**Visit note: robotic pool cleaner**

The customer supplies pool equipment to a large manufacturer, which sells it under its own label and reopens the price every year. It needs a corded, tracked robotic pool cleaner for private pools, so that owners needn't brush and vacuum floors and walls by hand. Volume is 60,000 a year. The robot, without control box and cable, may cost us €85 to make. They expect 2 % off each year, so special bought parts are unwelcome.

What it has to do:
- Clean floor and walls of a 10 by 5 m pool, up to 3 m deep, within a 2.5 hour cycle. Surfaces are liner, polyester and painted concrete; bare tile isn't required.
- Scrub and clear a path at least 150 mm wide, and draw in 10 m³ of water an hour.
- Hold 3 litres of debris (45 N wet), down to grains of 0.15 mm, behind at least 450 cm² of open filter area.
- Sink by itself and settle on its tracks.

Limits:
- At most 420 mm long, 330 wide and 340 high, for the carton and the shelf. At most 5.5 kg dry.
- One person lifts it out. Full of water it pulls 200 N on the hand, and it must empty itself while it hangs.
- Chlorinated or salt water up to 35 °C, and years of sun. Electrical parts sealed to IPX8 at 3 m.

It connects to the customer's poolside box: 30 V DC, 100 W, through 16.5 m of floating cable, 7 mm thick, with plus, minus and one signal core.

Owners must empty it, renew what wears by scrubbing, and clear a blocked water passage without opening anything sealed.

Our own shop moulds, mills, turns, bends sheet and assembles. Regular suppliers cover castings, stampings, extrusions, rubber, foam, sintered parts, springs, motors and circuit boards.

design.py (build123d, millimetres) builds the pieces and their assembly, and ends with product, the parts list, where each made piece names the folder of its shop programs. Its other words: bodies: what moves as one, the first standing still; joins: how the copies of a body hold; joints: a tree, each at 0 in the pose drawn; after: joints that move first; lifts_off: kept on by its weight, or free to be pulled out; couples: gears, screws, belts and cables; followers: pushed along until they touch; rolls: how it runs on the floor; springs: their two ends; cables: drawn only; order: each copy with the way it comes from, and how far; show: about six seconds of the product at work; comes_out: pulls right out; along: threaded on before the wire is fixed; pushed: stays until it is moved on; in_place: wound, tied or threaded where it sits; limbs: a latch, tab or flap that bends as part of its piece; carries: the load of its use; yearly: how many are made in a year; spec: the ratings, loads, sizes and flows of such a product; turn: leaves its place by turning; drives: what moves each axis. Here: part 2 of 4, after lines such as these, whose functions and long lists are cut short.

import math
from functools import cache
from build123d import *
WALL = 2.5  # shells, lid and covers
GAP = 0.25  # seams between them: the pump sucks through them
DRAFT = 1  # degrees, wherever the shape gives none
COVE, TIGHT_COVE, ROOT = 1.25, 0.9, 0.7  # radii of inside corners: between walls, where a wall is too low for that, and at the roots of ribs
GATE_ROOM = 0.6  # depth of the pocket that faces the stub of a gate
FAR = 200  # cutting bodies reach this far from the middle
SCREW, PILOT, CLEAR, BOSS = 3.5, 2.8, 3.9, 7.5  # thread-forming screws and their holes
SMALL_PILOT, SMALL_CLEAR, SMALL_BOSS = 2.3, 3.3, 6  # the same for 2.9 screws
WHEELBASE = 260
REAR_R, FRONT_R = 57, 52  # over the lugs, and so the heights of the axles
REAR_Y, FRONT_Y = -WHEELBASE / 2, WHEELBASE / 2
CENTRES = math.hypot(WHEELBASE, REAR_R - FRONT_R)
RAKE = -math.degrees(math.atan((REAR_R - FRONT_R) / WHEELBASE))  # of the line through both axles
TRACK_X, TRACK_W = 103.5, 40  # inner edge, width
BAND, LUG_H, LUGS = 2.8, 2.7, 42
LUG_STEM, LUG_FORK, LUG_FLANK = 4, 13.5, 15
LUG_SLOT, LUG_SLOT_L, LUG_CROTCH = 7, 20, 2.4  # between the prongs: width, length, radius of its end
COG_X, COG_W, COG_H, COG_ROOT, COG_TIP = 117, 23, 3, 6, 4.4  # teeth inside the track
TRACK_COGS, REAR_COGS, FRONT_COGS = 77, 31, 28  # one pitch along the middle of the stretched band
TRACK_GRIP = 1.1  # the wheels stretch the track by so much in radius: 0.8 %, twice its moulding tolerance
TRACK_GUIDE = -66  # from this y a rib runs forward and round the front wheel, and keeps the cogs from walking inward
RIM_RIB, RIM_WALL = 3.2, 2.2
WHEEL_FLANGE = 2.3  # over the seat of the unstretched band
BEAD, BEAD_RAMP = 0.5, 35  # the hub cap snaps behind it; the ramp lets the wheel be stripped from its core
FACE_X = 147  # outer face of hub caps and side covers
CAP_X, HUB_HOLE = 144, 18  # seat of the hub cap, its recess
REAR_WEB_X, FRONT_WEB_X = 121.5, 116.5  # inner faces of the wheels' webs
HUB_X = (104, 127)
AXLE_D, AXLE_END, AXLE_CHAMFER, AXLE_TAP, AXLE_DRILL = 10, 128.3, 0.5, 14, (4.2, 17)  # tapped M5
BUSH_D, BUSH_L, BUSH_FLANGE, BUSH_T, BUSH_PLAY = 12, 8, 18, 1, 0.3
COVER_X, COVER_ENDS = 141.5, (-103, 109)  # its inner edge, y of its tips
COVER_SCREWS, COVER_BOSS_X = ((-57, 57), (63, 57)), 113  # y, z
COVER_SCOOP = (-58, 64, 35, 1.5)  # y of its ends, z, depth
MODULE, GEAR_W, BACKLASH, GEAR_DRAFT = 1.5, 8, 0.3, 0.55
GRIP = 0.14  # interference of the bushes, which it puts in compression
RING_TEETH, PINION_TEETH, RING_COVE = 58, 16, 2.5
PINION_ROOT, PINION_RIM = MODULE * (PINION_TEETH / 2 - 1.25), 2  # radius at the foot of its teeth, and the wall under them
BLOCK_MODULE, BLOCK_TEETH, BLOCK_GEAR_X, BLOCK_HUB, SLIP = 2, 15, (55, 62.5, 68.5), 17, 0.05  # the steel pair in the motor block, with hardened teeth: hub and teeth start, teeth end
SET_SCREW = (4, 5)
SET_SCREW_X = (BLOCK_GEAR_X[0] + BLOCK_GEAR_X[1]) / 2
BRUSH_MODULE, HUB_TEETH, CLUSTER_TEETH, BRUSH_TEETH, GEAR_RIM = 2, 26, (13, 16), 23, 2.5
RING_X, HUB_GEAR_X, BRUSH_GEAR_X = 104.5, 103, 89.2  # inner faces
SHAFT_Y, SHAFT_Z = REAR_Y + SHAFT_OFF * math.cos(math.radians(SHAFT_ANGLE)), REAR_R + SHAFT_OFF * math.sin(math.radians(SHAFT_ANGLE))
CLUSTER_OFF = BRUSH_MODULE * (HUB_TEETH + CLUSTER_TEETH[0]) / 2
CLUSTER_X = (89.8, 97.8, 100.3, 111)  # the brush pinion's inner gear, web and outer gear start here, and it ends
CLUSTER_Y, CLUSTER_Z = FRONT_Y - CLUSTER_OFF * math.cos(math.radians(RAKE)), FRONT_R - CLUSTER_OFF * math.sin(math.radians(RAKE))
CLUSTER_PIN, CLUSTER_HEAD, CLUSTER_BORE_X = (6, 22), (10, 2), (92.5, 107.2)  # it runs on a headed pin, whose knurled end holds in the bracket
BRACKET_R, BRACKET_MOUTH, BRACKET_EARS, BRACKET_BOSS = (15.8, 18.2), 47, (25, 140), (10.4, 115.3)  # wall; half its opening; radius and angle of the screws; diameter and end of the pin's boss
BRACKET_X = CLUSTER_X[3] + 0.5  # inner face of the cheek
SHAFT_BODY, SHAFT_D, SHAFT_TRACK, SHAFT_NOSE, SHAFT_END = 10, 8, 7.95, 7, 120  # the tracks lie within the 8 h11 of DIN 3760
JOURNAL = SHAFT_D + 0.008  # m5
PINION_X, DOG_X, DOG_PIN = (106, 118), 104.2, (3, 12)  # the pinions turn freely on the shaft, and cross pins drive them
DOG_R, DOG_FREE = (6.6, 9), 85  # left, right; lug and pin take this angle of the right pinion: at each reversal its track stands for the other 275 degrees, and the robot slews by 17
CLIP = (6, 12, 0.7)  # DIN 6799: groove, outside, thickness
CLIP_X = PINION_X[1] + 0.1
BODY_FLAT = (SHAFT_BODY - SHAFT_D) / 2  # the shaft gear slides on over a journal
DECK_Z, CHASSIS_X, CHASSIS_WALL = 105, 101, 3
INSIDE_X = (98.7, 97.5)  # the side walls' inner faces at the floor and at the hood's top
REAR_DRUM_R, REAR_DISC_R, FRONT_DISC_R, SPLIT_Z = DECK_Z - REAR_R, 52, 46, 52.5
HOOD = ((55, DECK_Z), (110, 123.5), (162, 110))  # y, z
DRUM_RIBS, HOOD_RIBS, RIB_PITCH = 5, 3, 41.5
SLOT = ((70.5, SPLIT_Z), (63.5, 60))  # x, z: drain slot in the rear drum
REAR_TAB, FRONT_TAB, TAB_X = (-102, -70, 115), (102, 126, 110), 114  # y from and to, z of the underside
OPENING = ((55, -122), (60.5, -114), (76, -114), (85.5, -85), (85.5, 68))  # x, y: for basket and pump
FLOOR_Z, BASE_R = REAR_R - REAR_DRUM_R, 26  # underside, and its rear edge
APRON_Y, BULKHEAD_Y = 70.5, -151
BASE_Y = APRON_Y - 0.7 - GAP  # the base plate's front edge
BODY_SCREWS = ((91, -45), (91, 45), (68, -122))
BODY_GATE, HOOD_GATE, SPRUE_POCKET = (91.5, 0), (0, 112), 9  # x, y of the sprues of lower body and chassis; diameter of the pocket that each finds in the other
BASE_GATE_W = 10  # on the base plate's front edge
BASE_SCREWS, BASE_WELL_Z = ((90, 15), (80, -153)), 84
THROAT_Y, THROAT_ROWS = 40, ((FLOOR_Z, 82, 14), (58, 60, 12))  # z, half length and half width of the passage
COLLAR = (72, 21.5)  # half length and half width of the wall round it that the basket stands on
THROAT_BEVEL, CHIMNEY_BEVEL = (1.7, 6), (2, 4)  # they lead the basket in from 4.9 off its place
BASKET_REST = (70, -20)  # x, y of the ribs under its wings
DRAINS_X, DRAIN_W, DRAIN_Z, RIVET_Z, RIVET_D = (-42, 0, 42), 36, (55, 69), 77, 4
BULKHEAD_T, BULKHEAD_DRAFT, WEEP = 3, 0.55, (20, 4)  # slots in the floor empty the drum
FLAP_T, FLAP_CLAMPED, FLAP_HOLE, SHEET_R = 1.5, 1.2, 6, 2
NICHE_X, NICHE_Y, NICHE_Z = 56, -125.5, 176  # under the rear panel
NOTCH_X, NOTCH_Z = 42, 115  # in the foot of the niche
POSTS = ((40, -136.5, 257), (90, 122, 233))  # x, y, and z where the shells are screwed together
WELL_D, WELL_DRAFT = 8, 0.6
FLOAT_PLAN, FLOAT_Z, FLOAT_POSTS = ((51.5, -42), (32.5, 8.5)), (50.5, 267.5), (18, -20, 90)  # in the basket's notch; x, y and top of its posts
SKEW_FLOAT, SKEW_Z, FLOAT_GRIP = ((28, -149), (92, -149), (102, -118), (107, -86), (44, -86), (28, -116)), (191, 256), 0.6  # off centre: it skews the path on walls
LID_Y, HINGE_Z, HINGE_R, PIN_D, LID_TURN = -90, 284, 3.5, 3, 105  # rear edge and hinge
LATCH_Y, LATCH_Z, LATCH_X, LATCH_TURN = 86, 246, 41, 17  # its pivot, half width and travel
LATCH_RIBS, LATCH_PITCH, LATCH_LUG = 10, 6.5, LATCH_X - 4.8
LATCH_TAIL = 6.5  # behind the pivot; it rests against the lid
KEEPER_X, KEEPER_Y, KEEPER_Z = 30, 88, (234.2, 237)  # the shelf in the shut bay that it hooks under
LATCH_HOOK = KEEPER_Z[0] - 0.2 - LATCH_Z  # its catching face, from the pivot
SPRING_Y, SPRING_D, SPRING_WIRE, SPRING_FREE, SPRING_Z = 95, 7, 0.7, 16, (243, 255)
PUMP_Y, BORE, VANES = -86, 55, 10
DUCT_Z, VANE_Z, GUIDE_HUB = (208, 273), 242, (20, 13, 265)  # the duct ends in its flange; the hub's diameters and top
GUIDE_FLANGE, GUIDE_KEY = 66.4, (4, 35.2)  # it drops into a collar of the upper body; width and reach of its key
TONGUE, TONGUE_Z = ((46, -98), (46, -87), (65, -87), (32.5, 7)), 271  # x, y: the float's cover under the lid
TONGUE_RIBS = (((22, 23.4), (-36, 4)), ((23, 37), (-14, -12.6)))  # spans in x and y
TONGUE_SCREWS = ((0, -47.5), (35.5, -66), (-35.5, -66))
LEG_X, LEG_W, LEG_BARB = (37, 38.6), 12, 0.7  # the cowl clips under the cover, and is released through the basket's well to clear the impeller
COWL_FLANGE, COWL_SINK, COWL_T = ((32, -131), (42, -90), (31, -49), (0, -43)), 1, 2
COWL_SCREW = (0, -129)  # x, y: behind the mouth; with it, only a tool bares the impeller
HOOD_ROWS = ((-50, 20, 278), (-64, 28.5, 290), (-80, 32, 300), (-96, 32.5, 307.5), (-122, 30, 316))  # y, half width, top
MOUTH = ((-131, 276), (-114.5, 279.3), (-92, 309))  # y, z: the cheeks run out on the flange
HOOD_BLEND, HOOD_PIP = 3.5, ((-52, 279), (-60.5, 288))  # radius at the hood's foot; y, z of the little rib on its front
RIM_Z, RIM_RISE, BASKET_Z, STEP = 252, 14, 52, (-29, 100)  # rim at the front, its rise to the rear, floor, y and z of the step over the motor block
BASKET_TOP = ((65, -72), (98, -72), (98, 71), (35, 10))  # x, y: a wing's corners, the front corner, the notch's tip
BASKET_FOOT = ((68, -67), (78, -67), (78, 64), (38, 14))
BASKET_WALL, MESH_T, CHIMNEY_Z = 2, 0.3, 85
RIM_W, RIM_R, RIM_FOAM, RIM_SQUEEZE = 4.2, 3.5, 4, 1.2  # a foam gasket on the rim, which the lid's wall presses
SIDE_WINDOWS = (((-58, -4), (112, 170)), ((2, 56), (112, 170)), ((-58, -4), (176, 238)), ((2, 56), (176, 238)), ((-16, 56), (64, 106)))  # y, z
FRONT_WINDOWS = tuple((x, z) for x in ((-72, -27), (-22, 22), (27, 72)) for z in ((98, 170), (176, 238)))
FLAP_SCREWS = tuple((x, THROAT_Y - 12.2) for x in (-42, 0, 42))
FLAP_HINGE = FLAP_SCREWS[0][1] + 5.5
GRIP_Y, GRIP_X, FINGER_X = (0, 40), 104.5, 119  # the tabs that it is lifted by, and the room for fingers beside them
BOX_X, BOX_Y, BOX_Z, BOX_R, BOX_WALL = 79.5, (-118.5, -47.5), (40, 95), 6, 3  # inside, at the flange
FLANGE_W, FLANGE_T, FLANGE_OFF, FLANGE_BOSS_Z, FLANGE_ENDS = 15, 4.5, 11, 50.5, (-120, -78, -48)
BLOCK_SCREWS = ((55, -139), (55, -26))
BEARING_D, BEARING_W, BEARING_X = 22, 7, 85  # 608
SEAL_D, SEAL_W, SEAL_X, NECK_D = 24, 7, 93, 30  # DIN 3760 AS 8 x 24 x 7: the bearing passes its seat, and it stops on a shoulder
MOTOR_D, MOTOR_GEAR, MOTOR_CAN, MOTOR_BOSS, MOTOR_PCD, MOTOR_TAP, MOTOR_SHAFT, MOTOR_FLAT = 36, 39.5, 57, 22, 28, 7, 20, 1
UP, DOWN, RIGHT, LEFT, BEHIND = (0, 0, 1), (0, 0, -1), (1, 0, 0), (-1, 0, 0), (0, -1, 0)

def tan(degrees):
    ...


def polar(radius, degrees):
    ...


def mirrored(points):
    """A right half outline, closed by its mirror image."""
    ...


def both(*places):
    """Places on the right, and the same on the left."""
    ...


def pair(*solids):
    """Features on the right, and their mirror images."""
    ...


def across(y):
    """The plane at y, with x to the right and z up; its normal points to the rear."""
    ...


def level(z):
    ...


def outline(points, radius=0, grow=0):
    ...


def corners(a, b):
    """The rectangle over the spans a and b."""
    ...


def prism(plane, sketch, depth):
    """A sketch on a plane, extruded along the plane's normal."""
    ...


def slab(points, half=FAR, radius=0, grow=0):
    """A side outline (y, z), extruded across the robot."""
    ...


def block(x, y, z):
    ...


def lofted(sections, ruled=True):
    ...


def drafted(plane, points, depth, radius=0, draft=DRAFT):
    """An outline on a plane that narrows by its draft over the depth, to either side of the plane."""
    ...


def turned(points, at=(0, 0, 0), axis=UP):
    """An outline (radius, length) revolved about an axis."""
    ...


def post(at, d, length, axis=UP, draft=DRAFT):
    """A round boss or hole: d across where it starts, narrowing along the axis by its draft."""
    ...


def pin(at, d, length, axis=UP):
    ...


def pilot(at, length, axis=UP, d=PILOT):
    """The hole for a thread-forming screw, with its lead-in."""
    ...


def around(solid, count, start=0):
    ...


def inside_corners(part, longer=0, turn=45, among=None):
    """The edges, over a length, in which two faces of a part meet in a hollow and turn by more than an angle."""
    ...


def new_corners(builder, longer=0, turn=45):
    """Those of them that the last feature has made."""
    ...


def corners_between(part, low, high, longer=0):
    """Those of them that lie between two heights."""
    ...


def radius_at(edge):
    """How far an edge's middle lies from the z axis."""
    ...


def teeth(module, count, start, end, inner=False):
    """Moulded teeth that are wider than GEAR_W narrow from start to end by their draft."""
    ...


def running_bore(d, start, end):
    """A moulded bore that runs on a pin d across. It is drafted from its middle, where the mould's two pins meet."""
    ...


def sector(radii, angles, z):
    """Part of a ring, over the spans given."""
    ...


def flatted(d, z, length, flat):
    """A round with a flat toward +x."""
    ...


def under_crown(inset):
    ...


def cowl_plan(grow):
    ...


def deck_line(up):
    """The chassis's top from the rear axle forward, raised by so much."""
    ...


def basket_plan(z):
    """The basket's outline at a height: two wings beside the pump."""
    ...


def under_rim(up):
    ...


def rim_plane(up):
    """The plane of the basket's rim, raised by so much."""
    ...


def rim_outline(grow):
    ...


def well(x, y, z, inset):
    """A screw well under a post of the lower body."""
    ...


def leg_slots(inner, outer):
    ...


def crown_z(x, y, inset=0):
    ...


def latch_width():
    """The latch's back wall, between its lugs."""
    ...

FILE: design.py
@cache
def make_latch():
    """A ribbed paddle: lifting it swings the hook forward, from under the keeper. Built about its pivot."""
    hook, strike, inner = LATCH_HOOK, KEEPER_Y - LATCH_Y + 0.4, LATCH_LUG
    wall = slab([(strike + 0.8, 1), (strike + 3.2, 1), (strike + 2.6, hook - 6), (strike + 0.2, hook - 6), (strike - 3, hook - 1.2), (strike - 3, hook), (strike, hook)])
    with BuildPart() as part:
        add(slab([(strike + 0.8, 1.5), (21, 1.5), (22, -1), (strike + 0.8, -1)], inner + 1))
        add(wall & latch_width())
        rib = slab([(4.5, 0), (21, 0), (20.9, -2.5), (4.5, -11)])
        add([rib & drafted(level(0), corners((x - 0.9, x + 0.9), (0, 30)), -12) for x in [(k - (LATCH_RIBS - 1) / 2) * LATCH_PITCH for k in range(LATCH_RIBS)]])
        with BuildSketch() as lug:
            Circle(4)
            add(outline(corners((-LATCH_TAIL, 6), (-1.5, 1.5))))
        add(pair(prism(Plane.YZ.offset(inner), lug.sketch, 4.5)))
        add(pair(pin((inner - 0.5, 0, 0), PIN_D - 0.05, 6, RIGHT)), mode=Mode.SUBTRACT)
        seat = (0, SPRING_Y - LATCH_Y, SPRING_Z[0] - LATCH_Z)
        add(post((0, seat[1], 1), SPRING_D + 4.2, 2.8 - seat[2], DOWN))
        add(post(seat, SPRING_D + 0.8, 8, UP, -3), mode=Mode.SUBTRACT)
    return part.part


def make_latch_spring():
    with BuildPart() as part:
        with BuildSketch():
            Circle(SPRING_D / 2)
            Circle(SPRING_D / 2 - SPRING_WIRE, mode=Mode.SUBTRACT)
        extrude(amount=SPRING_Z[1] - SPRING_Z[0])
    return part.part


@cache
def hood_form(inset):
    """The cowl's hood: arches that rise toward the mouth."""
    sections = []
    for y, half, top in HOOD_ROWS:
        half, top = half - inset, top - 1.25 * inset
        with BuildSketch(across(y)) as section:
            with BuildLine():
                for side in (1, -1):
                    Line((side * (half + 2.5), 255), (side * (half - 1), top - 13))
                    Bezier((side * (half - 1), top - 13), (side * (half - 2.5), top - 3), (side * 0.62 * half, top), (0, top))
                Line((half + 2.5, 255), (-half - 2.5, 255))
            make_face()
        sections.append(section.sketch)
    return lofted(sections, ruled=False)


def cowl_screw():
    """Where the screw's head lies, on a flat in the cowl's flange."""
    x, y = COWL_SCREW
    return x, y, crown_z(x, y - SMALL_BOSS / 2, COWL_SINK - COWL_T) - 0.1


def behind_mouth():
    foot, (y0, z0), (y1, z1) = MOUTH
    top = (y0 + 2 * (y1 - y0), z0 + 2 * (z1 - z0))
    with BuildPart() as room:
        with BuildSketch(Plane.YZ) as side:
            add(outline([foot, (y0, z0), top, (-FAR, top[1]), (-FAR, 200), (foot[0], 200)]))
            fillet(side.vertices().sort_by_distance((y0, z0, 0))[0], 16)
        extrude(amount=FAR, both=True)
    return room.part


@cache
def make_cowl():
    with BuildPart() as part:
        flange = prism(level(265), cowl_plan(0), 25) & under_crown(COWL_SINK - COWL_T)
        add(flange)
        add(under_crown(COWL_SINK), mode=Mode.SUBTRACT)
        add(hood_form(0) - under_crown(0))
        fillet(part.edges(Select.NEW).sort_by(Axis.Y)[1:], HOOD_BLEND)
        add(behind_mouth() - under_crown(COWL_SINK - COWL_T), mode=Mode.SUBTRACT)
        (y0, z0), (y1, z1) = HOOD_PIP
        add(lofted([across(y) * outline([(-half, z - 2), (half, z - 2), (0.2, z + high), (-0.2, z + high)]) for y, z, half, high in ((y0, z0, 2.2, 2.2), (y1, z1, 0.8, -0.5))]) - under_crown(0))
        sill = [(BORE / 2 - 2, MOUTH[1][0] - 1), (BORE / 2 + 12, MOUTH[1][0] + 20), (BORE / 2 + 12, PUMP_Y + BORE / 2 + 4)]
        add(hood_form(COWL_T + 0.2) & drafted(level(265), mirrored(sill), 50, 12, 1.5), mode=Mode.SUBTRACT)
        # legs
        (inner, outer), catch = LEG_X, TONGUE_Z - WALL - 0.1
        leg = [(inner - 0.1, 280), (outer, 280), (outer, catch), (outer + LEG_BARB, catch), (outer + LEG_BARB - 0.05, catch - 1), (outer - 0.3, catch - 5), (inner + 0.15, catch - 5)]
        add(pair(prism(across(PUMP_Y + LEG_W), outline(leg), 2 * LEG_W) & drafted(level(280), corners((0, FAR), (PUMP_Y - LEG_W / 2, PUMP_Y + LEG_W / 2)), -20) & under_crown(0)))
        add(pair(block((outer, FAR), (PUMP_Y - LEG_W / 2, PUMP_Y + LEG_W / 2), (TONGUE_Z, crown_z(outer, PUMP_Y + LEG_W / 2, COWL_SINK) + 0.05))), mode=Mode.SUBTRACT)  # a flat for the mould's slide
        x, y, z = cowl_screw()
        add([pin((x, y, z - 5), SMALL_CLEAR, 6), pin((x, y, z), SMALL_BOSS + 0.2, 5)], mode=Mode.SUBTRACT)
    return part.part


@cache
def make_flow_guide():
    """The pump's duct with its fixed vanes. The cowl lies on the rim of its flange. Built about the pump's axis."""
    r, (low, high), (foot, tip, top), flange = BORE / 2, DUCT_Z, GUIDE_HUB, GUIDE_FLANGE / 2
    with BuildPart() as part:
        add(turned([(r + 1.2, low), (r + 2.2, low), (r + 2.9, high), (flange, high), (flange - 0.15, high + 9), (flange - 1.9, high + 9), (flange - 2.1, high + WALL), (r + 1.2, high + WALL), (r + 0.4, high), (r, VANE_Z), (r + 0.3, low + 3)]))
        add(block((-GUIDE_KEY[0] / 2, GUIDE_KEY[0] / 2), (-GUIDE_KEY[1], 1 - flange), (high, high + WALL)))
        add(under_crown(COWL_SINK + 0.1).moved(Pos(0, -PUMP_Y)), mode=Mode.INTERSECT)
        with BuildSketch(Plane.XZ):
            with BuildLine():
                ThreePointArc((tip / 2 - 1, top - 1), (r / 2 + 3, top + 1), (r + 1, high + 1))
                Polyline((r + 1, high + 1), (r + 1, VANE_Z), (tip / 2 - 1, VANE_Z), (tip / 2 - 1, top - 1))
            make_face()
        blade = extrude(amount=1, both=True, mode=Mode.PRIVATE) & drafted(level(VANE_Z), corners((0, r + 5), (-0.95, 0.95)), high + 3 - VANE_Z, 0, 0.6)
        add(around(blade, VANES))
        # the hub is a cup above, and hollow below
        add(turned([(0, VANE_Z), (foot / 2, VANE_Z), (tip / 2, top - 0.5), (tip / 2 - 0.5, top), (tip / 2 - 1.3, top), (tip / 2 - 1.8, top - 5), (0, top - 6)]))
        add(turned([(0, VANE_Z), (foot / 2 - 2, VANE_Z), (tip / 2 - 1, top - 8), (0, top - 8)]), mode=Mode.SUBTRACT)
    return part.part


@cache
def make_float_cover():
    """The grey deck under the lid."""
    low = TONGUE_Z - WALL
    with BuildPart() as part:
        with BuildSketch(level(low)):
            add(outline(mirrored(TONGUE), 4))
            with Locations((0, PUMP_Y)):
                Circle(BORE / 2 + 3.6, mode=Mode.SUBTRACT)
            with Locations(*TONGUE_SCREWS):
                Circle(SMALL_CLEAR / 2, mode=Mode.SUBTRACT)
        extrude(amount=WALL)
        add(pair(*[drafted(level(TONGUE_Z - 0.5), corners(x, y), 3) for x, y in TONGUE_RIBS]))
        add(leg_slots(LEG_X[0] - LEG_BARB - 0.3, LEG_X[1] + 0.05), mode=Mode.SUBTRACT)
    return part.part


def make_main_float():
    """Closed-cell foam, pushed onto two posts of the base plate and shut in by its cover."""
    low, high = FLOAT_Z
    with BuildPart() as part:
        add(drafted(level(low), mirrored(FLOAT_PLAN), high - low, 6, 0.55))
        add([float_post(x, y, top + 1, WALL - FLOAT_GRIP / 2) for x, y, top in both(FLOAT_POSTS)], mode=Mode.SUBTRACT)
    return part.part


def float_post(x, y, top, wall):
    return post((x, y, top), 5 + 2 * wall, top, DOWN, -WELL_DRAFT)


def make_skew_float():
    """Closed-cell foam, pushed onto the right rear post of the lower body."""
    low, high = SKEW_Z
    with BuildPart() as part:
        add(drafted(level(low), SKEW_FLOAT, high - low, 8))
        add(well(*POSTS[0], WALL - FLOAT_GRIP / 2), mode=Mode.SUBTRACT)
    return part.part


# ---------------------------------------------------------------- basket


def duct_ring(row, grow):
    z, long, wide = row
    return level(z) * outline(corners((-long - grow, long + grow), (THROAT_Y - wide - grow, THROAT_Y + wide + grow)), 4 + grow)


def duct(rows, grow):
    return lofted([duct_ring(row, grow) for row in rows])


def chimney(inset):
    """The basket's inlet, which drops over the throat."""
    (_, long, wide), (bevel, high) = THROAT_ROWS[1], CHIMNEY_BEVEL
    long, wide = long + WALL, wide + WALL
    return duct(((BASKET_Z - high / 4, long + 4 + 1.25 * bevel, wide + 1.2 + 1.25 * bevel), (BASKET_Z + high, long + 4, wide + 1.2), (CHIMNEY_Z - BASKET_WALL + inset, long - 1.5, wide + 0.4)), inset)


@cache
def basket_form(inset):
    with BuildPart() as form:
        add(lofted([level(z) * outline(basket_plan(z), 3.5 - inset if inset < 1 else 2.5, -inset) for z in (BASKET_Z + inset, RIM_Z + RIM_RISE + 2 + inset)]))
        add(slab([(STEP[0] + inset + 1.5, 0), (STEP[0] + inset, STEP[1] + inset), (-FAR, STEP[1] + inset), (-FAR, 0)]), mode=Mode.SUBTRACT)
        add(chimney(inset), mode=Mode.SUBTRACT)
    return form.part


def wall_plane(side):
    """The inside of the basket's right wall, or of its front one (side 0); the plane's normal points out, its y up the wall."""
    (_, _, (x0, y0), _), (_, _, (x1, y1), _) = BASKET_FOOT, BASKET_TOP
    lean = ((x1 - x0) if side else (y1 - y0)) / (RIM_Z - BASKET_Z)
    if side:
        return Plane((x0 - BASKET_WALL - lean * BASKET_Z, 0, 0), x_dir=(0, 1, 0), z_dir=(1, 0, -lean))
    return Plane((0, y0 - BASKET_WALL - lean * BASKET_Z, 0), x_dir=LEFT, z_dir=(0, 1, -lean))


def windows(side, spans, grow=0, radius=3):
    """Openings that run from inside a basket wall straight out."""
    way = Vector(RIGHT if side else (0, 1, 0))
    return [Solid.extrude((wall_plane(side) * outline(corners(a, b), radius, grow)).face().moved(Pos(way * -0.01)), way * FAR) for a, b in spans]


@cache
def make_basket():
    with BuildPart() as part:
        add(basket_form(0) & under_rim(0))
        add(lofted([rim_plane(-down) * rim_outline(grow) for down, grow in ((7, -1.2), (1.5, RIM_W - BASKET_WALL - 0.05), (0, RIM_W - BASKET_WALL))]))  # seat of the gasket
        add(basket_form(BASKET_WALL), mode=Mode.SUBTRACT)
        fillet(inside_corners(part.part), BASKET_WALL / 2)
        add(pair(*windows(1, SIDE_WINDOWS)) + windows(0, FRONT_WINDOWS), mode=Mode.SUBTRACT)
        _, long, wide = THROAT_ROWS[1]
        add(prism(level(CHIMNEY_Z - 4), outline(corners((2 - long, long - 2), (FLAP_HINGE + 0.2, THROAT_Y + wide + 2)), 3), 5), mode=Mode.SUBTRACT)
        # a shoulder in each of the flap's holes takes the screw's force, so that the washer squeezes the rubber by a fifth
        faces = [(x, y, CHIMNEY_Z + FLAP_CLAMPED) for x, y in FLAP_SCREWS]
        add([post(face, FLAP_HOLE - 0.2, FLAP_CLAMPED + 0.5, DOWN, -DRAFT) for face in faces] + [post((x, y, CHIMNEY_Z - 1), SMALL_BOSS + 0.3, 9, DOWN) for x, y in FLAP_SCREWS])
        add([pilot(face, 9.4, DOWN, SMALL_PILOT) for face in faces], mode=Mode.SUBTRACT)
        add(pair(drafted(level(RIM_Z - 2), corners((BASKET_TOP[1][0] - 1, GRIP_X), GRIP_Y), 12) & under_rim(0) - under_rim(-WALL)))
    return part.part


def make_rim_gasket():
    with BuildPart() as part:
        with BuildSketch():
            add(rim_outline(RIM_W - BASKET_WALL))
            add(rim_outline(-BASKET_WALL), mode=Mode.SUBTRACT)
        extrude(amount=RIM_FOAM)
    return part.part


def side_mesh_outline():
    (rear, _), (low, _) = SIDE_WINDOWS[0]
    (_, front), (_, high) = SIDE_WINDOWS[3]
    (waist, _), (foot, _) = SIDE_WINDOWS[4]
    return [(rear - 4, low - 4), (waist - 4, low - 4), (waist - 4, foot - 4), (front + 3, foot - 4), (front + 3, high + 4), (rear - 4, high + 4)]


def front_mesh_outline():
    (left, _), (low, _) = FRONT_WINDOWS[0]
    (_, right), (_, high) = FRONT_WINDOWS[-1]
    return corners((left - 4, right + 4), (low - 4, high + 4))


def sheet(points, thickness, holes=(), d=FLAP_HOLE):
    with BuildPart() as part:
        with BuildSketch():
            add(outline(points, SHEET_R))
            for hole in holes:
                with Locations(hole):
                    Circle(d / 2, mode=Mode.SUBTRACT)
        extrude(amount=thickness)
    return part.part


def make_side_mesh():
    return sheet(side_mesh_outline(), MESH_T)


def make_front_mesh():
    return sheet(front_mesh_outline(), MESH_T)


def inlet_flap_outline():
    _, long, wide = THROAT_ROWS[1]
    return corners((-long - 2, long + 2), (FLAP_SCREWS[0][1] - 6.5, THROAT_Y + wide + 4.5))


def make_inlet_flap():
    return sheet(inlet_flap_outline(), FLAP_T, FLAP_SCREWS)

def drain_flap_outline():
    half = DRAINS_X[-1] + DRAIN_W / 2 + 4
    return corners((-half, half), (DRAIN_Z[0] - 2.5, RIVET_Z + 6))


def make_drain_flap():
    return sheet(drain_flap_outline(), FLAP_T, [(x, RIVET_Z) for x in DRAINS_X], RIVET_D)


# ---------------------------------------------------------------- chassis and running gear


def between_walls():
    """The room between the chassis's side walls."""
    return prism(across(FAR + 50), outline(mirrored([(INSIDE_X[0], 0), (INSIDE_X[1], HOOD[1][1] + 2)])), 2 * FAR + 100)


@cache
def chassis_form(inset, half=CHASSIS_X - 1):
    """Rear drum, deck and brush hood, and all that lies under them."""
    r = REAR_DRUM_R - inset
    knee = (REAR_Y + polar(r, 178)[0], REAR_R + polar(r, 178)[1])
    with BuildPart() as form:
        with BuildSketch(Plane.YZ):
            with BuildLine():
                start, end = deck_line(-inset)
                Spline(start, *[(REAR_Y + polar(r, a)[0], REAR_R + polar(r, a)[1]) for a in (112, 134, 156)], knee, tangents=((-1, 0), polar(1, 268)))
                Polyline(end, (end[0], 0), (knee[0] - 1, 0), knee)
            make_face()
        extrude(amount=half, both=True)
    return form.part


def side_wall():
    with BuildSketch() as wall:
        with Locations((REAR_Y, REAR_R)):
            Circle(REAR_DISC_R)
        with Locations((FRONT_Y, FRONT_R)):
            Circle(FRONT_DISC_R)
        add(outline(corners((REAR_Y, FRONT_Y), (FLOOR_Z, DECK_Z - 5))))
        y0, y1, z = REAR_TAB
        add(outline([(y0 - 26, DECK_Z - 6), (y1 + 14, DECK_Z - 6), (y1, z + WALL + 0.3), (y0, z + WALL + 0.3)]))
    return wall.sketch


def track_guide(less):
    """A rib beside the cogs, under the upper run and round the front wheel."""
    outer, inner = LUG_H + BAND + 0.6 + less, LUG_H + BAND + 0.6 + WALL - less
    with BuildSketch() as guide:
        with BuildLine():
            ends = []
            for inset in (outer, inner):
                top, nose, foot = ((FRONT_Y + y, FRONT_R + z) for y, z in (polar(FRONT_R - inset, angle) for angle in (90 + RAKE, 0, -90 + less)))
                start = (TRACK_GUIDE + less, track_edge(TRACK_GUIDE, inset)[1])
                Line(start, top)
                ThreePointArc(top, nose, foot)
                ends.append((start, foot))
            for a, b in zip(*ends):
                Line(a, b)
        make_face()
    return guide.sketch


def guide_rib():
    """That rib, with its roots rounded as far as the side wall reaches."""
    wall = Plane.YZ.offset(CHASSIS_X - 1)
    with BuildPart() as part:
        add(lofted([wall.offset(out) * track_guide(less) for out, less in ((0, 0), (COG_X - CHASSIS_X - 0.2, 0.28))]))
        add(prism(wall, outline(corners((-FAR, FAR), (0, FAR))), 1))
        fillet(inside_corners(part.part, 10), COVE)
        add(prism(wall, side_wall() + outline(corners((REAR_Y, HOOD[2][0] - 10), (SPLIT_Z, DECK_Z - 0.5))), FAR), mode=Mode.INTERSECT)
    return part.solid()


def drain_slot():
    return prism(across(REAR_Y), outline(mirrored([(SLOT[0][0] + 1, SLOT[0][1] - 1), SLOT[1]])), FAR)


@cache
def make_chassis():
    inner = INSIDE_X[1] - 0.5
    with BuildPart() as part:
        lip, z = HOOD[2]
        add(chassis_form(0, CHASSIS_X) & slab([(-FAR, SPLIT_Z), (lip - 10, SPLIT_Z), (lip - 10, z - 14), (lip, z - 4), (lip, FAR), (-FAR, FAR)]))
        add(pair(prism(Plane.YZ.offset(inner), side_wall(), CHASSIS_X - inner)))
        bead = turned([(0, inner - 4), (REAR_DRUM_R - 0.5, inner - 4), (REAR_DISC_R - 2, inner - 2), (REAR_DISC_R - 1.5, inner + 0.2), (0, inner + 0.2)], (0, REAR_Y, REAR_R), RIGHT)
        add(pair(bead & block((0, FAR), (-FAR, REAR_Y + 10), (REAR_R + 1, FAR))))
        on_drum = [(REAR_Y + polar(r, a)[0], REAR_R + polar(r, a)[1]) for r, a in ((REAR_DRUM_R - 0.6, 171), (REAR_DRUM_R + 1.8, 140), (REAR_DRUM_R - 0.6, 105), (REAR_DRUM_R - 5, 140))]
        on_hood = [(126, 121.8), (145, 120.2), (160.5, 110.2), (140, 110)]
        add([rib((k - count // 2) * RIB_PITCH, points) for count, points in ((DRUM_RIBS, on_drum), (HOOD_RIBS, on_hood)) for k in range(count)])
        add((chassis_form(CHASSIS_WALL, FAR) + block((-FAR, FAR), (-FAR, REAR_Y), (0, SPLIT_Z))) & between_walls(), mode=Mode.SUBTRACT)
        add(drain_slot(), mode=Mode.SUBTRACT)
        add(pair(prism(across(REAR_TAB[1] + 10), outline([(inner - 1, DECK_Z), (inner + 0.6, DECK_Z), (inner + 1.1, 120), (inner - 1, 120)]), 58)), mode=Mode.SUBTRACT)
        fillet(new_corners(part, 50).filter_by_position(Axis.Z, DECK_Z - 0.1, DECK_Z + 0.1), TIGHT_COVE)
        # apron behind the brush, and the upstand in the body's notch
        add(prism(Plane.YZ.offset(-CHASSIS_X + 1), outline([(APRON_Y - 0.7, FLOOR_Z), (APRON_Y + 0.7, FLOOR_Z), (APRON_Y + 1.6, 113), (APRON_Y - 1.6, 112)]), 2 * CHASSIS_X - 2) & chassis_form(1))
        room = chassis_form(CHASSIS_WALL - 0.5)
        fillet([edge for edge in inside_corners(part.part, 10) if room.is_inside(edge @ 0.5)], COVE)
        add(drafted(level(DECK_Z - 1), corners((-NOTCH_X - 8, NOTCH_X + 8), (NICHE_Y - 2.2, NICHE_Y + 0.6)), 14) & prism(across(NICHE_Y + 8), outline(mirrored([(NOTCH_X + 6, DECK_Z - 2), (NOTCH_X - 4.5, NOTCH_Z - GAP)])), 14))
        fillet(new_corners(part, 50), ROOT)
        add(prism(level(95), outline(mirrored(OPENING), 3), 25), mode=Mode.SUBTRACT)
        # tabs that keep the tracks down
        for y0, y1, z in (REAR_TAB, FRONT_TAB):
            tab = drafted(Plane.YZ.offset(CHASSIS_X - 1), corners((y0 + 0.3, y1 - 0.3), (z, z + WALL)), TAB_X - CHASSIS_X + 1)
            add(pair(tab & prism(level(z - 1), outline([(80, y0 - 6), (TAB_X - 0.2, y0 + 3), (TAB_X - 0.2, y1 - 3), (80, y1 + 6)], 6), 5)))
            fillet(new_corners(part, 15).filter_by_position(Axis.Z, 0, REAR_TAB[2] + 1), TIGHT_COVE)
        add(pair(guide_rib()))
        # bosses of axles, side covers and the brush pinion's bracket, and the seats of the motor block's necks
        add(pair(*[post((CHASSIS_X - 1, y, z), 16, HUB_X[0] - BUSH_T - 0.3 - CHASSIS_X + 1, RIGHT) for y, z in AXLES]))
        add([pin((-FAR, y, z), AXLE_D - 0.05, 2 * FAR, RIGHT) for y, z in AXLES], mode=Mode.SUBTRACT)
        add(pair(*[post((CHASSIS_X - 1, y, z), BOSS + 0.6, COVER_BOSS_X - CHASSIS_X + 1, RIGHT) for y, z in COVER_SCREWS]))
        fillet(new_corners(part), COVE)
        ears = [on_bracket(*at) for at in bracket_screws()]
        add([post((CHASSIS_X - 1, y, z), BOSS + 0.4, BRACKET_X - CHASSIS_X + 1, RIGHT) for y, z in ears])
        fillet(new_corners(part), TIGHT_COVE)
        add(pair(*[pilot((COVER_BOSS_X, y, z), 12, LEFT) for y, z in COVER_SCREWS]) + [pilot((BRACKET_X, y, z), 11.5, LEFT) for y, z in ears], mode=Mode.SUBTRACT)
        add(pin((inner - 2, CLUSTER_Y, CLUSTER_Z), 2 * BRACKET_R[1] + 0.2, 10, RIGHT), mode=Mode.SUBTRACT)
        add(pair(prism(Plane.YZ.offset(inner - 2), neck_slot(0.2), 10)), mode=Mode.SUBTRACT)
        add([pin((x, y, DECK_Z - 5), CLEAR, 6) for x, y in both(*BODY_SCREWS)], mode=Mode.SUBTRACT)
        # room for the gates of lower body and base plate
        add(post((*BODY_GATE, DECK_Z), SPRUE_POCKET, GATE_ROOM, DOWN, 30), mode=Mode.SUBTRACT)
        add(block((-BASE_GATE_W / 2 - 1, BASE_GATE_W / 2 + 1), (BASE_Y, BASE_Y + GATE_ROOM), (0, FLOOR_Z + WALL)), mode=Mode.SUBTRACT)
        add([post((x, y, BASE_WELL_Z), BOSS, 22, UP, -DRAFT) & chassis_form(1) for x, y in both(*BASE_SCREWS)])
        add([pilot((x, y, BASE_WELL_Z), 22) & chassis_form(CHASSIS_WALL - 0.8) for x, y in both(*BASE_SCREWS)], mode=Mode.SUBTRACT)
    return part.part


def rib(x, points):
    """A low rib on the drum or the hood, which fades at both ends."""
    with BuildPart() as part:
        with BuildSketch(Plane.YZ.offset(x)):
            with BuildLine():
                ThreePointArc(*points[:3])
                Polyline(points[2], points[3], points[0])
            make_face()
        extrude(amount=1.2, both=True)
    return part.part


def neck_slot(grow):
    with BuildSketch() as slot:
        with Locations((SHAFT_Y, SHAFT_Z)):
            Circle(NECK_D / 2 + grow)
        add(outline([(SHAFT_Y + side * (NECK_D / 2 + grow + out), z) for side, out, z in ((-1, 1, 0), (1, 1, 0), (1, 0, SHAFT_Z), (-1, 0, SHAFT_Z))]))
    return slot.sketch


@cache
def base_form(inset):
    """All that lies over the base plate's underside."""
    rear, low = REAR_Y - REAR_DRUM_R + inset, FLOOR_Z + inset
    with BuildPart() as form:
        with BuildSketch(Plane.YZ) as side:
            add(outline([(rear + (SPLIT_Z - z) * tan(2 * DRAFT), z) for z in (120, low)] + [(FAR, low), (FAR, 120)]))
            fillet(side.vertices().sort_by_distance((rear, low, 0))[0], BASE_R - inset)
        extrude(amount=FAR, both=True)
        add(duct(THROAT_ROWS, inset), mode=Mode.SUBTRACT)
        for x, y in both(*BASE_SCREWS):
            add(post((x, y, BASE_WELL_Z - WALL + inset), WELL_D + 1.6 * inset, BASE_WELL_Z, DOWN, -WELL_DRAFT), mode=Mode.SUBTRACT)
        for x, y in both(*BLOCK_SCREWS):
            add(post((x, y, BOX_Z[0] - FLANGE_T - 12 + inset), PILOT + 0.6 + 1.8 * inset, 20, DOWN, -2), mode=Mode.SUBTRACT)
        add([float_post(x, y, top - WALL + inset, inset) for x, y, top in both(FLOAT_POSTS)], mode=Mode.SUBTRACT)
    return form.part


def base_room():
    """What the chassis leaves for the base plate."""
    with BuildPart() as room:
        add(prism(across(BASE_Y), outline(mirrored([(INSIDE_X[0] - GAP, 0), (INSIDE_X[1] - GAP, HOOD[1][1] + 2)])), 2 * FAR))
        fillet([edge for edge in room.edges().group_by(Axis.Y)[-1] if abs(edge.center().X) > 1], COVE)
    return room.part


def bulkhead():
    """The wall across the rear drum."""
    with BuildPart() as wall:
        add(drafted(level(FLOOR_Z + 2), corners((-FAR, FAR), (BULKHEAD_Y - BULKHEAD_T / 2, BULKHEAD_Y + BULKHEAD_T / 2)), DECK_Z - FLOOR_Z, 0, BULKHEAD_DRAFT))
        for room in (chassis_form(CHASSIS_WALL + GAP), base_room(), base_form(1)):
            add(room, mode=Mode.INTERSECT)
        fillet([max(wall.edges(), key=lambda edge: edge.center().Z + side * edge.center().X) for side in (1, -1)], COVE)
        add([post((x, y, BASE_WELL_Z), BOSS + 2 * GAP, 22, UP, -DRAFT) for x, y in both(BASE_SCREWS[1])], mode=Mode.SUBTRACT)
    return wall.part


def bulkhead_plane():
    """The bulkhead's rear face, with x to the right and y up it; its normal points to the rear."""
    return Plane((0, BULKHEAD_Y - BULKHEAD_T / 2 - (FLOOR_Z + 2) * tan(BULKHEAD_DRAFT), 0), x_dir=RIGHT, z_dir=(0, -1, tan(BULKHEAD_DRAFT)))


def drain_openings(length):
    """The windows and the rivets' holes, from inside the bulkhead to the rear."""
    front = BULKHEAD_Y + BULKHEAD_T / 2
    return [solid for x in DRAINS_X for solid in (prism(across(front), outline(corners((x - DRAIN_W / 2, x + DRAIN_W / 2), DRAIN_Z), 3), length), pin((x, front, RIVET_Z), RIVET_D + 0.1, length, BEHIND))]


@cache
def make_base_plate():
    """The underside, with the drum's lower strip and the inlet throat."""
    half = INSIDE_X[0] - 0.7
    with BuildPart() as part:
        add(base_form(0) - base_form(WALL))
        tops = [block((-FAR, FAR), (BULKHEAD_Y - 10, FAR), (0, THROAT_ROWS[1][0])), block((-FAR, FAR), (-FAR, 0), (0, SPLIT_Z - GAP))]
        tops += [pin((x, y, 40), 18, 55) for x, y in both(*BASE_SCREWS, FLOAT_POSTS[:2])]
        add(tops[0].fuse(*tops[1:]), mode=Mode.INTERSECT)
        add(base_room(), mode=Mode.INTERSECT)
        # bulkhead with the drain's windows: the pump draws their flap shut, and the water inside opens it
        add(bulkhead())
        fillet(corners_between(part.part, 0, BASE_WELL_Z - WALL - 1, 11), COVE)
        add(drain_openings(4), mode=Mode.SUBTRACT)
        add([prism(level(0), outline(corners((x - WEEP[0] / 2, x + WEEP[0] / 2), (BULKHEAD_Y - 3 - WEEP[1], BULKHEAD_Y - 3)), 1.5), 20) for x in DRAINS_X], mode=Mode.SUBTRACT)
        add([post((x, y, FLANGE_Z), BOSS + 0.3, 11, DOWN, -DRAFT) for x, y in both(*BLOCK_SCREWS)])
        add([pin((x, y, BASE_WELL_Z - 4), CLEAR, 6) for x, y in both(*BASE_SCREWS)] + [pilot((x, y, FLANGE_Z), 13, DOWN) for x, y in both(*BLOCK_SCREWS)], mode=Mode.SUBTRACT)
        # cradles that close the chassis's slots under the motor block's necks
        cradle = drafted(level(FLOOR_Z), corners((half - 0.6, CHASSIS_X), (SHAFT_Y - NECK_D / 2 - 0.5, SHAFT_Y + NECK_D / 2 + 0.5)), SHAFT_Z - FLOOR_Z - 6, 0, 0.6)
        add(pair(cradle - pin((0, SHAFT_Y, SHAFT_Z), NECK_D + 0.6, FAR, RIGHT)))
        # the basket stands on a collar round the throat, so that no dirt passes it by
        collar = [drafted(level(FLOOR_Z + 1), corners((less - COLLAR[0], COLLAR[0] - less), (THROAT_Y - COLLAR[1] + less, THROAT_Y + COLLAR[1] - less)), BASKET_Z - FLOOR_Z - 1, 6 - less, draft) for less, draft in ((0, 0.55), (2.2, -0.55))]
        add(collar[0] - collar[1] - duct(THROAT_ROWS, 1))
        fillet(corners_between(part.part, 0, FLOOR_Z + WALL + 1, 100), ROOT)
        (top, _, wide), (bevel, high) = THROAT_ROWS[1], THROAT_BEVEL
        lead_in = [(wide + WALL + bevel / 6, top - high), (wide + WALL - bevel, top), (wide + 2 * WALL, top), (wide + 2 * WALL, top - high)]
        add([slab([(THROAT_Y + side * y, z) for y, z in lead_in], COLLAR[0] - 4) for side in (1, -1)], mode=Mode.SUBTRACT)
        add([drafted(level(BASKET_Z), corners((x - a, x + a), (y - b, y + b)), FLOOR_Z + 1 - BASKET_Z, 0, -0.55) for x, y in both(BASKET_REST) for a, b in ((6, 0.65), (0.65, 4))])
    return part.part


def on_track(share, up):
    """The plane that touches the track so far round from its rear end, "up" over the middle of its band. Its x runs along the track and its y across."""
    rear, front = (r - LUG_H - BAND / 2 for r in (REAR_R, FRONT_R))
    side = 90 + RAKE
    runs = (math.radians(180 - side) * rear, WHEELBASE, math.radians(side) * front)
    s = 2 * sum(runs) * min(share, 1 - share)
    if s < runs[0]:
        angle, (x, y) = 180 - math.degrees(s / rear), polar(rear + up, 180 - math.degrees(s / rear))
    elif s < runs[0] + runs[1]:
        angle, (x, y) = side, (a + b for a, b in zip(polar(rear + up, side), polar(s - runs[0], RAKE)))
    else:
        angle = side - math.degrees((s - runs[0] - runs[1]) / front)
        x, y = CENTRES + polar(front + up, angle)[0], polar(front + up, angle)[1]
    if share > 0.5:
        angle, y = -angle, -y
    return Plane((x, y, 0), x_dir=(*polar(1, angle + 90), 0), z_dir=(*polar(1, angle), 0))


def loop(inset):
    """The track's outline, so far inside the tips of its lugs."""
    side, rear, front = 90 + RAKE, REAR_R - inset, FRONT_R - inset
    a, b = polar(rear, side), (CENTRES + polar(front, side)[0], polar(front, side)[1])
    with BuildSketch() as sketch:
        with BuildLine():
            ThreePointArc(a, (-rear, 0), (a[0], -a[1]))
            ThreePointArc(b, (CENTRES + front, 0), (b[0], -b[1]))
            Line(a, b)
            Line((a[0], -a[1]), (b[0], -b[1]))
        make_face()
    return sketch.sketch


def lug_outline(grow):
    """A forked lug, its stem at one edge of the track and its prongs at the other."""
    half, stem, fork, slot = TRACK_W / 2 + 1, LUG_STEM / 2 + grow, LUG_FORK / 2 + grow, LUG_SLOT / 2 - grow
    crotch = (LUG_CROTCH - grow, half - LUG_SLOT_L + LUG_CROTCH)
    with BuildSketch() as lug:
        with BuildLine():
            for side in (1, -1):
                Bezier((side * stem, -half), (side * stem, -2), (side * fork, -8), (side * fork, half))
                Line((side * fork, half), (side * slot, half))
                prong = Line((side * slot, half), (side * crotch[0], crotch[1]))
            TangentArc(prong @ 1, crotch, tangent=prong % 1)
            Line((stem, -half), (-stem, -half))
        make_face()
    return lug.sketch


@cache
def make_track():
    """Built about the rear axle, with x toward the front one and the track's middle at z = 0."""
    half = TRACK_W / 2
    lug = lofted([level(z) * lug_outline((LUG_H - z) * tan(LUG_FLANK)) for z in (-1, LUG_H + 0.5)])
    with BuildPart() as part:
        with BuildSketch():
            add(loop(LUG_H))
            add(loop(LUG_H + BAND), mode=Mode.SUBTRACT)
        extrude(amount=half, both=True)
        tread = lofted([level(z) * loop(inset) for z, inset in ((-half, 1.6), (2 - half, 0), (half - 2, 0), (half, 1.6))])
        add([(on_track((k + 0.5) / LUGS, BAND / 2).location * lug.rotate(Axis.Z, 180 * k)) & tread for k in range(LUGS)])
        cog = lofted([level(z) * outline(corners((-w / 2, w / 2), (COG_X - TRACK_X - half, COG_X + COG_W - TRACK_X - half))) for z, w in ((0.5, COG_ROOT + 0.4), (-COG_H, COG_TIP))])
        add([on_track((k + 0.5) / TRACK_COGS, -BAND / 2).location * cog for k in range(TRACK_COGS)])
    return part.part


def rim_radii(radius):
    """Of a wheel: the unstretched band's seat, the floor between the ribs, the bore."""
    seat = radius - LUG_H - BAND
    return seat, seat - COG_H - 0.3, seat - COG_H - 0.3 - RIM_WALL


def wheel(radius, cogs, web, start, phase):
    """Rim, web and hub, with a bead that the hub cap snaps behind. Only its outer flange shows."""
    seat, base, bore = rim_radii(radius)
    edge, lip = TRACK_X + TRACK_W + 0.3, seat + WHEEL_FLANGE
    inboard = base - (CAP_X - 2.5 - start) * tan(0.6)
    with BuildPart() as part:
        add(turned([(BUSH_D / 2, HUB_X[0]), (8.3, HUB_X[0]), (8.55, web), *[(inboard - 8, z) for z in (web, start) if start < web], (inboard, start), (base, CAP_X - 2.5), (seat + TRACK_GRIP, CAP_X - 2.5), (seat + TRACK_GRIP, edge),
                    (lip, edge), (lip, FACE_X - 1.6), (lip - 0.7, FACE_X - 0.9), (seat - 0.6, FACE_X - 0.9), (seat - 0.6, CAP_X), (bore, CAP_X), (bore - BEAD, CAP_X - 0.9), (bore - BEAD, CAP_X - 1.3), (bore, CAP_X - 1.3 - BEAD / tan(BEAD_RAMP)),
                    (bore - 0.45, web + WALL), (8.5, web + WALL), (8.3, HUB_X[1]), (BUSH_D / 2, HUB_X[1]),
                    (BUSH_D / 2, HUB_X[1] - BUSH_L + BUSH_T), (AXLE_D / 2 + 0.5, sum(HUB_X) / 2), (BUSH_D / 2, HUB_X[0] + BUSH_L - BUSH_T)]))
        fillet(corners_between(part.part, web + 1, web + WALL + 1), COVE)
        tooth = drafted(level(CAP_X - 2), corners((base - 1.2, seat + TRACK_GRIP - 0.04), (-RIM_RIB / 2, RIM_RIB / 2)), start + 0.5 - CAP_X + 2, 0, 0.55)
        add(around(tooth, cogs, phase))
        fillet([edge for edge in inside_corners(part.part, 4) if bore < radius_at(edge) < base + 0.5], ROOT)
        add(around(drafted(level(web + 2), corners((7.5, bore + 0.5), (-0.85, 0.85)), HUB_X[1] - web - 3), 6, 15))
        add([turned([(0, 0), (BUSH_D / 2 + 0.4, 0), (BUSH_D / 2, 0.4), (0, 0.4)], (0, 0, z), way) for z, way in zip(HUB_X, (UP, DOWN))], mode=Mode.SUBTRACT)
    return part.part


def ring_room():
    """Beyond the pinion the ring gear's teeth run out into a cove between rim and web."""
    root = MODULE * (RING_TEETH / 2 + 1.25) + 0.3
    with BuildPart() as room:
        with BuildSketch(Plane.XZ) as section:
            add(outline(corners((15, root), (0, REAR_WEB_X))))
            fillet(section.vertices().sort_by_distance((root, REAR_WEB_X, 0))[0], RING_COVE)
        revolve(axis=Axis.Z)
    return room.part


@cache
def make_rear_wheel():
    with BuildPart() as part:
        add(wheel(REAR_R, REAR_COGS, REAR_WEB_X, RING_X, 180))
        add(teeth(MODULE, RING_TEETH, RING_X, REAR_WEB_X, inner=True) & ring_room(), mode=Mode.SUBTRACT)  # ring gear
        fillet(corners_between(part.part, REAR_WEB_X - 0.1, REAR_WEB_X + 0.1, 50), COVE)
    return part.part


@cache
def make_front_wheel():
    with BuildPart() as part:
        add(wheel(FRONT_R, FRONT_COGS, FRONT_WEB_X, FRONT_WEB_X, 180 / FRONT_COGS))
        add(teeth(BRUSH_MODULE, HUB_TEETH, FRONT_WEB_X, HUB_GEAR_X) - post((0, 0, HUB_GEAR_X), gear_hollow(HUB_TEETH), FRONT_WEB_X - HUB_GEAR_X))  # drives the brush
        fillet(corners_between(part.part, FRONT_WEB_X - 0.1, FRONT_WEB_X + 0.1, 50), COVE)
    return part.part


def gear_hollow(count):
    """The diameter inside the rim of one of the brush's gears."""
    return BRUSH_MODULE * (count - 2.5) - 2 * GEAR_RIM


def cap_face(radius):
    """Radius and x of a hub cap's face: a funnel, a low dome and the groove inside its rim."""
    rim, hole = rim_radii(radius)[0] - 0.9, HUB_HOLE / 2
    return rim, [(hole + 3, FACE_X - 6), (hole + 9, FACE_X - 3), (0.6 * rim, FACE_X - 0.5), (0.76 * rim, FACE_X - 0.3), (rim - 4, FACE_X - 1.1)]


def hub_cap(radius):
    (rim, face), skirt, hole = cap_face(radius), rim_radii(radius)[2] - BEAD - 0.1, HUB_HOLE / 2
    neck, barb = FACE_X - 10, CAP_X - 1.25 - BEAD / tan(BEAD_RAMP)
    with BuildPart() as part:
        with BuildSketch(Plane.XZ):
            with BuildLine():
                Spline(*face)
                Spline(*[(r + 0.6, z - 2.1) for r, z in face[:-1]], (skirt - 1.8, FACE_X - 2.7))
                ThreePointArc(face[0], (hole + 0.8, FACE_X - 7.7), (hole, neck))
                Polyline((hole, neck), (hole - 0.2, AXLE_END + 2), (hole + 1.6, AXLE_END + 2), (hole + 1.9, neck), (face[0][0] + 0.6, face[0][1] - 2.1))
                ThreePointArc(face[-1], (rim - 2, FACE_X), (rim, CAP_X + 1.4))
                Polyline((rim, CAP_X + 1.4), (rim, CAP_X), (skirt, CAP_X), (skirt, CAP_X - 1.25), (skirt + BEAD, barb), (skirt + BEAD, barb - 0.5), (skirt - 0.4, CAP_X - 5.5), (skirt - 1.6, CAP_X - 5.5), (skirt - 1.8, FACE_X - 2.7))
            make_face()
        revolve(axis=Axis.Z)
    return part.part


def make_rear_hub_cap():
    return hub_cap(REAR_R)


def make_front_hub_cap():
    return hub_cap(FRONT_R)


def track_edge(y, inset):
    """Heights of the lower and the upper run, so far inside the tips of the lugs."""
    middle = REAR_R + (y - REAR_Y) * tan(RAKE)
    return inset, 2 * middle - inset


def cover_form(inset):
    (y0, y1), (a, b, z, deep) = COVER_ENDS, COVER_SCOOP
    edge = LUG_H + BAND + 0.7 + inset
    (low, high0), (_, high1) = track_edge(y0, edge), track_edge(y1, edge)
    face = FACE_X - 0.5 - inset
    with BuildPart() as form:
        add(prism(Plane.YZ.offset(100), outline([(y0 + inset, low), (y1 - inset, low), (y1 - inset, high1), (y0 + inset, high0)]), 60))
        with BuildSketch(across(0)):
            with BuildLine():
                ThreePointArc((face - 2.4, 0), (face, REAR_R - 3), (face - 2.4, 2 * REAR_R - 6))
                Polyline((face - 2.4, 2 * REAR_R - 6), (0, 2 * REAR_R - 6), (0, 0), (face - 2.4, 0))
            make_face()
        extrude(amount=FAR, both=True, mode=Mode.INTERSECT)
        for y, r in ((REAR_Y, REAR_R), (FRONT_Y, FRONT_R)):
            clear = rim_radii(r)[0] + WHEEL_FLANGE + 0.8 + inset
            add(turned([(0, 90), (clear, 90), (clear, face - 2.2), (clear + 12, face + 0.5), (0, face + 0.5)], (0, y, r), RIGHT), mode=Mode.SUBTRACT)
        add(lofted([across(y) * outline([(x, z), (x + 3, z + 10), (x + 6, z), (x + 3, z - 30)]) for y, x in ((a - 8, face + 0.3), ((a + b) / 2, face - 0.3 - deep), (b + 8, face + 0.3))], ruled=False), mode=Mode.SUBTRACT)
        for y, z in COVER_SCREWS:
            add(post((COVER_BOSS_X + 2 - inset, y, z), 7 + 1.8 * inset, 40, RIGHT, -WELL_DRAFT), mode=Mode.SUBTRACT)
    return form.part


@cache
def make_right_cover():
    with BuildPart() as part:
        add(cover_form(0) - cover_form(2))
        wells = [pin((COVER_BOSS_X, y, z), 14, 35, RIGHT) for y, z in COVER_SCREWS]
        add(block((COVER_X, FAR), (-FAR, FAR), (0, FAR)).fuse(*wells), mode=Mode.INTERSECT)
        fillet(inside_corners(part.part).filter_by_position(Axis.X, COVER_X + 2, FACE_X), TIGHT_COVE)  # behind the wells
        for k in (0, 1):  # rails that carry the track's runs
            ends = [(y, track_edge(y, LUG_H + BAND + COG_H + 0.8 + up)[k]) for y, up in ((-72, 0), (80, 0), (80, 1.7), (-72, 1.7))]
            add(drafted(Plane.YZ.offset(FACE_X - 1), ends, COG_X - FACE_X + 1, 0, 0.55) & cover_form(1))
            fillet(new_corners(part, 5), ROOT)
        for y, z in COVER_SCREWS:
            add(pin((COVER_BOSS_X - 1, y, z), CLEAR, 5, RIGHT), mode=Mode.SUBTRACT)
    return part.part


def make_left_cover():
    with BuildPart() as part:
        add(mirror(make_right_cover(), Plane.YZ, mode=Mode.PRIVATE))
    return part.part


def make_axle():
    with BuildPart() as part:  # its knurl is left plain
        Cylinder(AXLE_D / 2, 2 * AXLE_END)
        chamfer(part.edges().filter_by(GeomType.CIRCLE), AXLE_CHAMFER)
        r, deep = AXLE_DRILL[0] / 2, AXLE_DRILL[1]
        for way in (1, -1):
            add(turned([(0, 0), (2.5, 0), (2.5, AXLE_TAP), (r, AXLE_TAP), (r, deep), (0, deep + 0.6 * r)], (0, 0, way * AXLE_END), (0, 0, -way)), mode=Mode.SUBTRACT)
    return part.part


def make_bush():
    bore, outside = (AXLE_D + BUSH_PLAY) / 2, (BUSH_D + GRIP) / 2
    with BuildPart() as part:
        add(turned([(bore, BUSH_T), (BUSH_FLANGE / 2, BUSH_T), (BUSH_FLANGE / 2, 0), (outside, 0), (outside, BUSH_T - BUSH_L + 0.8), (outside - 0.4, BUSH_T - BUSH_L), (bore, BUSH_T - BUSH_L)]))
    return part.part


def block_gear(bore, flat):
    """A sintered gear, keyed by the flat in its bore and held along the shaft by a set screw."""
    hub, start, end = BLOCK_GEAR_X
    with BuildPart() as part:
        add(teeth(BLOCK_MODULE, BLOCK_TEETH, start, end))
        add(pin((0, 0, hub), BLOCK_HUB, start - hub))
        add(flatted(bore + SLIP, hub, end - hub, flat), mode=Mode.SUBTRACT)
        add(pin((0, 0, SET_SCREW_X), SET_SCREW[0], BLOCK_HUB, RIGHT), mode=Mode.SUBTRACT)
    return part.part


def drive_pinion(dogs):
    """A loose pinion, with dogs on its inner face for the shaft's cross pin."""
    start, end = PINION_X
    rim = PINION_ROOT - PINION_RIM
    with BuildPart() as part:
        add(teeth(MODULE, PINION_TEETH, start, end))
        add(dogs)
        add([turned([(SHAFT_NOSE / 2 + 2.4, end), (rim, end), (rim - 0.15, start + 2), (SHAFT_NOSE / 2 + 2.55, start + 2)]), running_bore(SHAFT_NOSE, start, end)], mode=Mode.SUBTRACT)
    return part.part


def dog(angles, radius):
    """It lies between two places of the cross pin."""
    half = DOG_PIN[0] / 2 + 0.1
    return sector((SHAFT_NOSE / 2 + 0.5, radius), angles, (DOG_X - half - 0.1, PINION_X[0])) - [block((0, FAR), (-half, half), (0, FAR)).rotate(Axis.Z, angle) for angle in angles]

def make_left_pinion():
    """The pin lies in a slot between two dogs."""
    return drive_pinion([dog(span, DOG_R[0]) for span in ((0, 180), (180, 360))])


def make_right_pinion():
    """The pin meets its one lug from either side."""
    return drive_pinion(dog((-DOG_FREE, 0), DOG_R[1]) - pin((*polar(DOG_R[1] - 1, -DOG_FREE / 2), 0), 3.6, FAR))


def make_motor_gear():
    return block_gear(SHAFT_D, MOTOR_FLAT)


def make_shaft_gear():
    return block_gear(SHAFT_BODY, BODY_FLAT)


def shaft_profile():
    """Radius and x of one end of the cross shaft, outward from the bearing's shoulder."""
    seat, track = BEARING_X + BEARING_W + 0.2, CHASSIS_X - 0.5
    return [(JOURNAL / 2, BEARING_X), (JOURNAL / 2, seat), (SHAFT_TRACK / 2, seat + 0.5), (SHAFT_TRACK / 2, track), (SHAFT_NOSE / 2, track + 1.5), (SHAFT_NOSE / 2, SHAFT_END - 0.5), (SHAFT_NOSE / 2 - 0.5, SHAFT_END)]


def make_cross_shaft():
    with BuildPart() as part:
        half = [(SHAFT_BODY / 2, BEARING_X - 0.3), (SHAFT_BODY / 2 - 0.3, BEARING_X), *shaft_profile(), (0, SHAFT_END)]
        add(turned(half + [(r, -z) for r, z in reversed(half)]))
        add(block((SHAFT_BODY / 2 - BODY_FLAT, 10), (-10, 10), (BLOCK_GEAR_X[0], BEARING_X)), mode=Mode.SUBTRACT)
        for way in (1, -1):
            add(turned(corners((CLIP[0] / 2, SHAFT_D), (way * CLIP_X, way * (CLIP_X + CLIP[2] + 0.05)))), mode=Mode.SUBTRACT)
            add(pin((-SHAFT_D, 0, way * DOG_X), DOG_PIN[0] - 0.02, 2 * SHAFT_D, RIGHT), mode=Mode.SUBTRACT)
    return part.part


@cache
def make_brush_pinion():
    """Two gears on one hub, which runs on a pin."""
    start, web, outer, end = CLUSTER_X
    (low, high), hub = CLUSTER_BORE_X, CLUSTER_PIN[0] / 2 + 2.5
    wide, narrow = (gear_hollow(count) / 2 for count in reversed(CLUSTER_TEETH))
    with BuildPart() as part:
        add(teeth(BRUSH_MODULE, CLUSTER_TEETH[1], start, web))
        add(pin((0, 0, web), BRUSH_MODULE * (CLUSTER_TEETH[0] + 2) + 0.4, outer - web))
        add(teeth(BRUSH_MODULE, CLUSTER_TEETH[0], outer, end))
        add(turned([(0, start), (wide, start), (wide - 0.2, web - 0.5), (hub + 0.1, web - 0.5), (hub, low), (0, low)]), mode=Mode.SUBTRACT)
        add(turned([(0, end), (narrow + 0.3, end), (narrow + 0.1, outer + 0.5), (hub + 0.1, outer + 0.5), (hub, high), (0, high)]), mode=Mode.SUBTRACT)
        add(running_bore(CLUSTER_PIN[0], low, high), mode=Mode.SUBTRACT)
    return part.part


def bracket_screws():
    """About the brush pinion's axis, with x toward the front axle."""
    return [polar(BRACKET_EARS[0], side * BRACKET_EARS[1]) for side in (1, -1)]


def on_bracket(u, v):
    """y and z of a place on the bracket."""
    return tuple(c + a + b for c, a, b in zip((CLUSTER_Y, CLUSTER_Z), polar(u, RAKE), polar(v, RAKE + 90)))


@cache
def make_pinion_bracket():
    """A cup that is open toward the front wheel's gear. Its wall centres it in the chassis, and its boss holds the brush pinion's pin."""
    (inner, outer), (boss, end), foot = BRACKET_R, BRACKET_BOSS, INSIDE_X[0]
    with BuildPart() as part:
        add(turned([(inner + 0.15, foot), (outer - 0.6, foot), (outer - 0.1, foot + 0.5), (outer, CHASSIS_X), (outer + 0.15, BRACKET_X), (outer + 0.15, BRACKET_X + WALL), (0, BRACKET_X + WALL), (0, BRACKET_X), (inner, BRACKET_X)]))
        add(turned([(0, CLUSTER_BORE_X[1] + 0.3), (boss / 2, CLUSTER_BORE_X[1] + 0.3), (boss / 2 + 0.1, BRACKET_X + 1), (boss / 2, end), (0, end)]))
        fillet(inside_corners(part.part), COVE)
        add(sector((boss, FAR), (-BRACKET_MOUTH, BRACKET_MOUTH), (0, BRACKET_X)), mode=Mode.SUBTRACT)
        with BuildSketch(level(BRACKET_X)):
            for x, y in bracket_screws():
                SlotCenterPoint((x / 2, y / 2), (x, y), BOSS + 2.5)
        extrude(amount=WALL)
        add(pin((CLUSTER_OFF, 0, BRACKET_X), BRUSH_MODULE * (HUB_TEETH + 2) + 1.6, WALL), mode=Mode.SUBTRACT)
        add(turned([(0, 0), (CLUSTER_PIN[0] / 2 + 0.4, 0), (CLUSTER_PIN[0] / 2, 0.5), (CLUSTER_PIN[0] / 2, 10), (0, 10)], (0, 0, CLUSTER_BORE_X[1] + 0.3)), mode=Mode.SUBTRACT)
        add([pin((x, y, BRACKET_X), CLEAR, WALL) for x, y in bracket_screws()], mode=Mode.SUBTRACT)
    return part.part
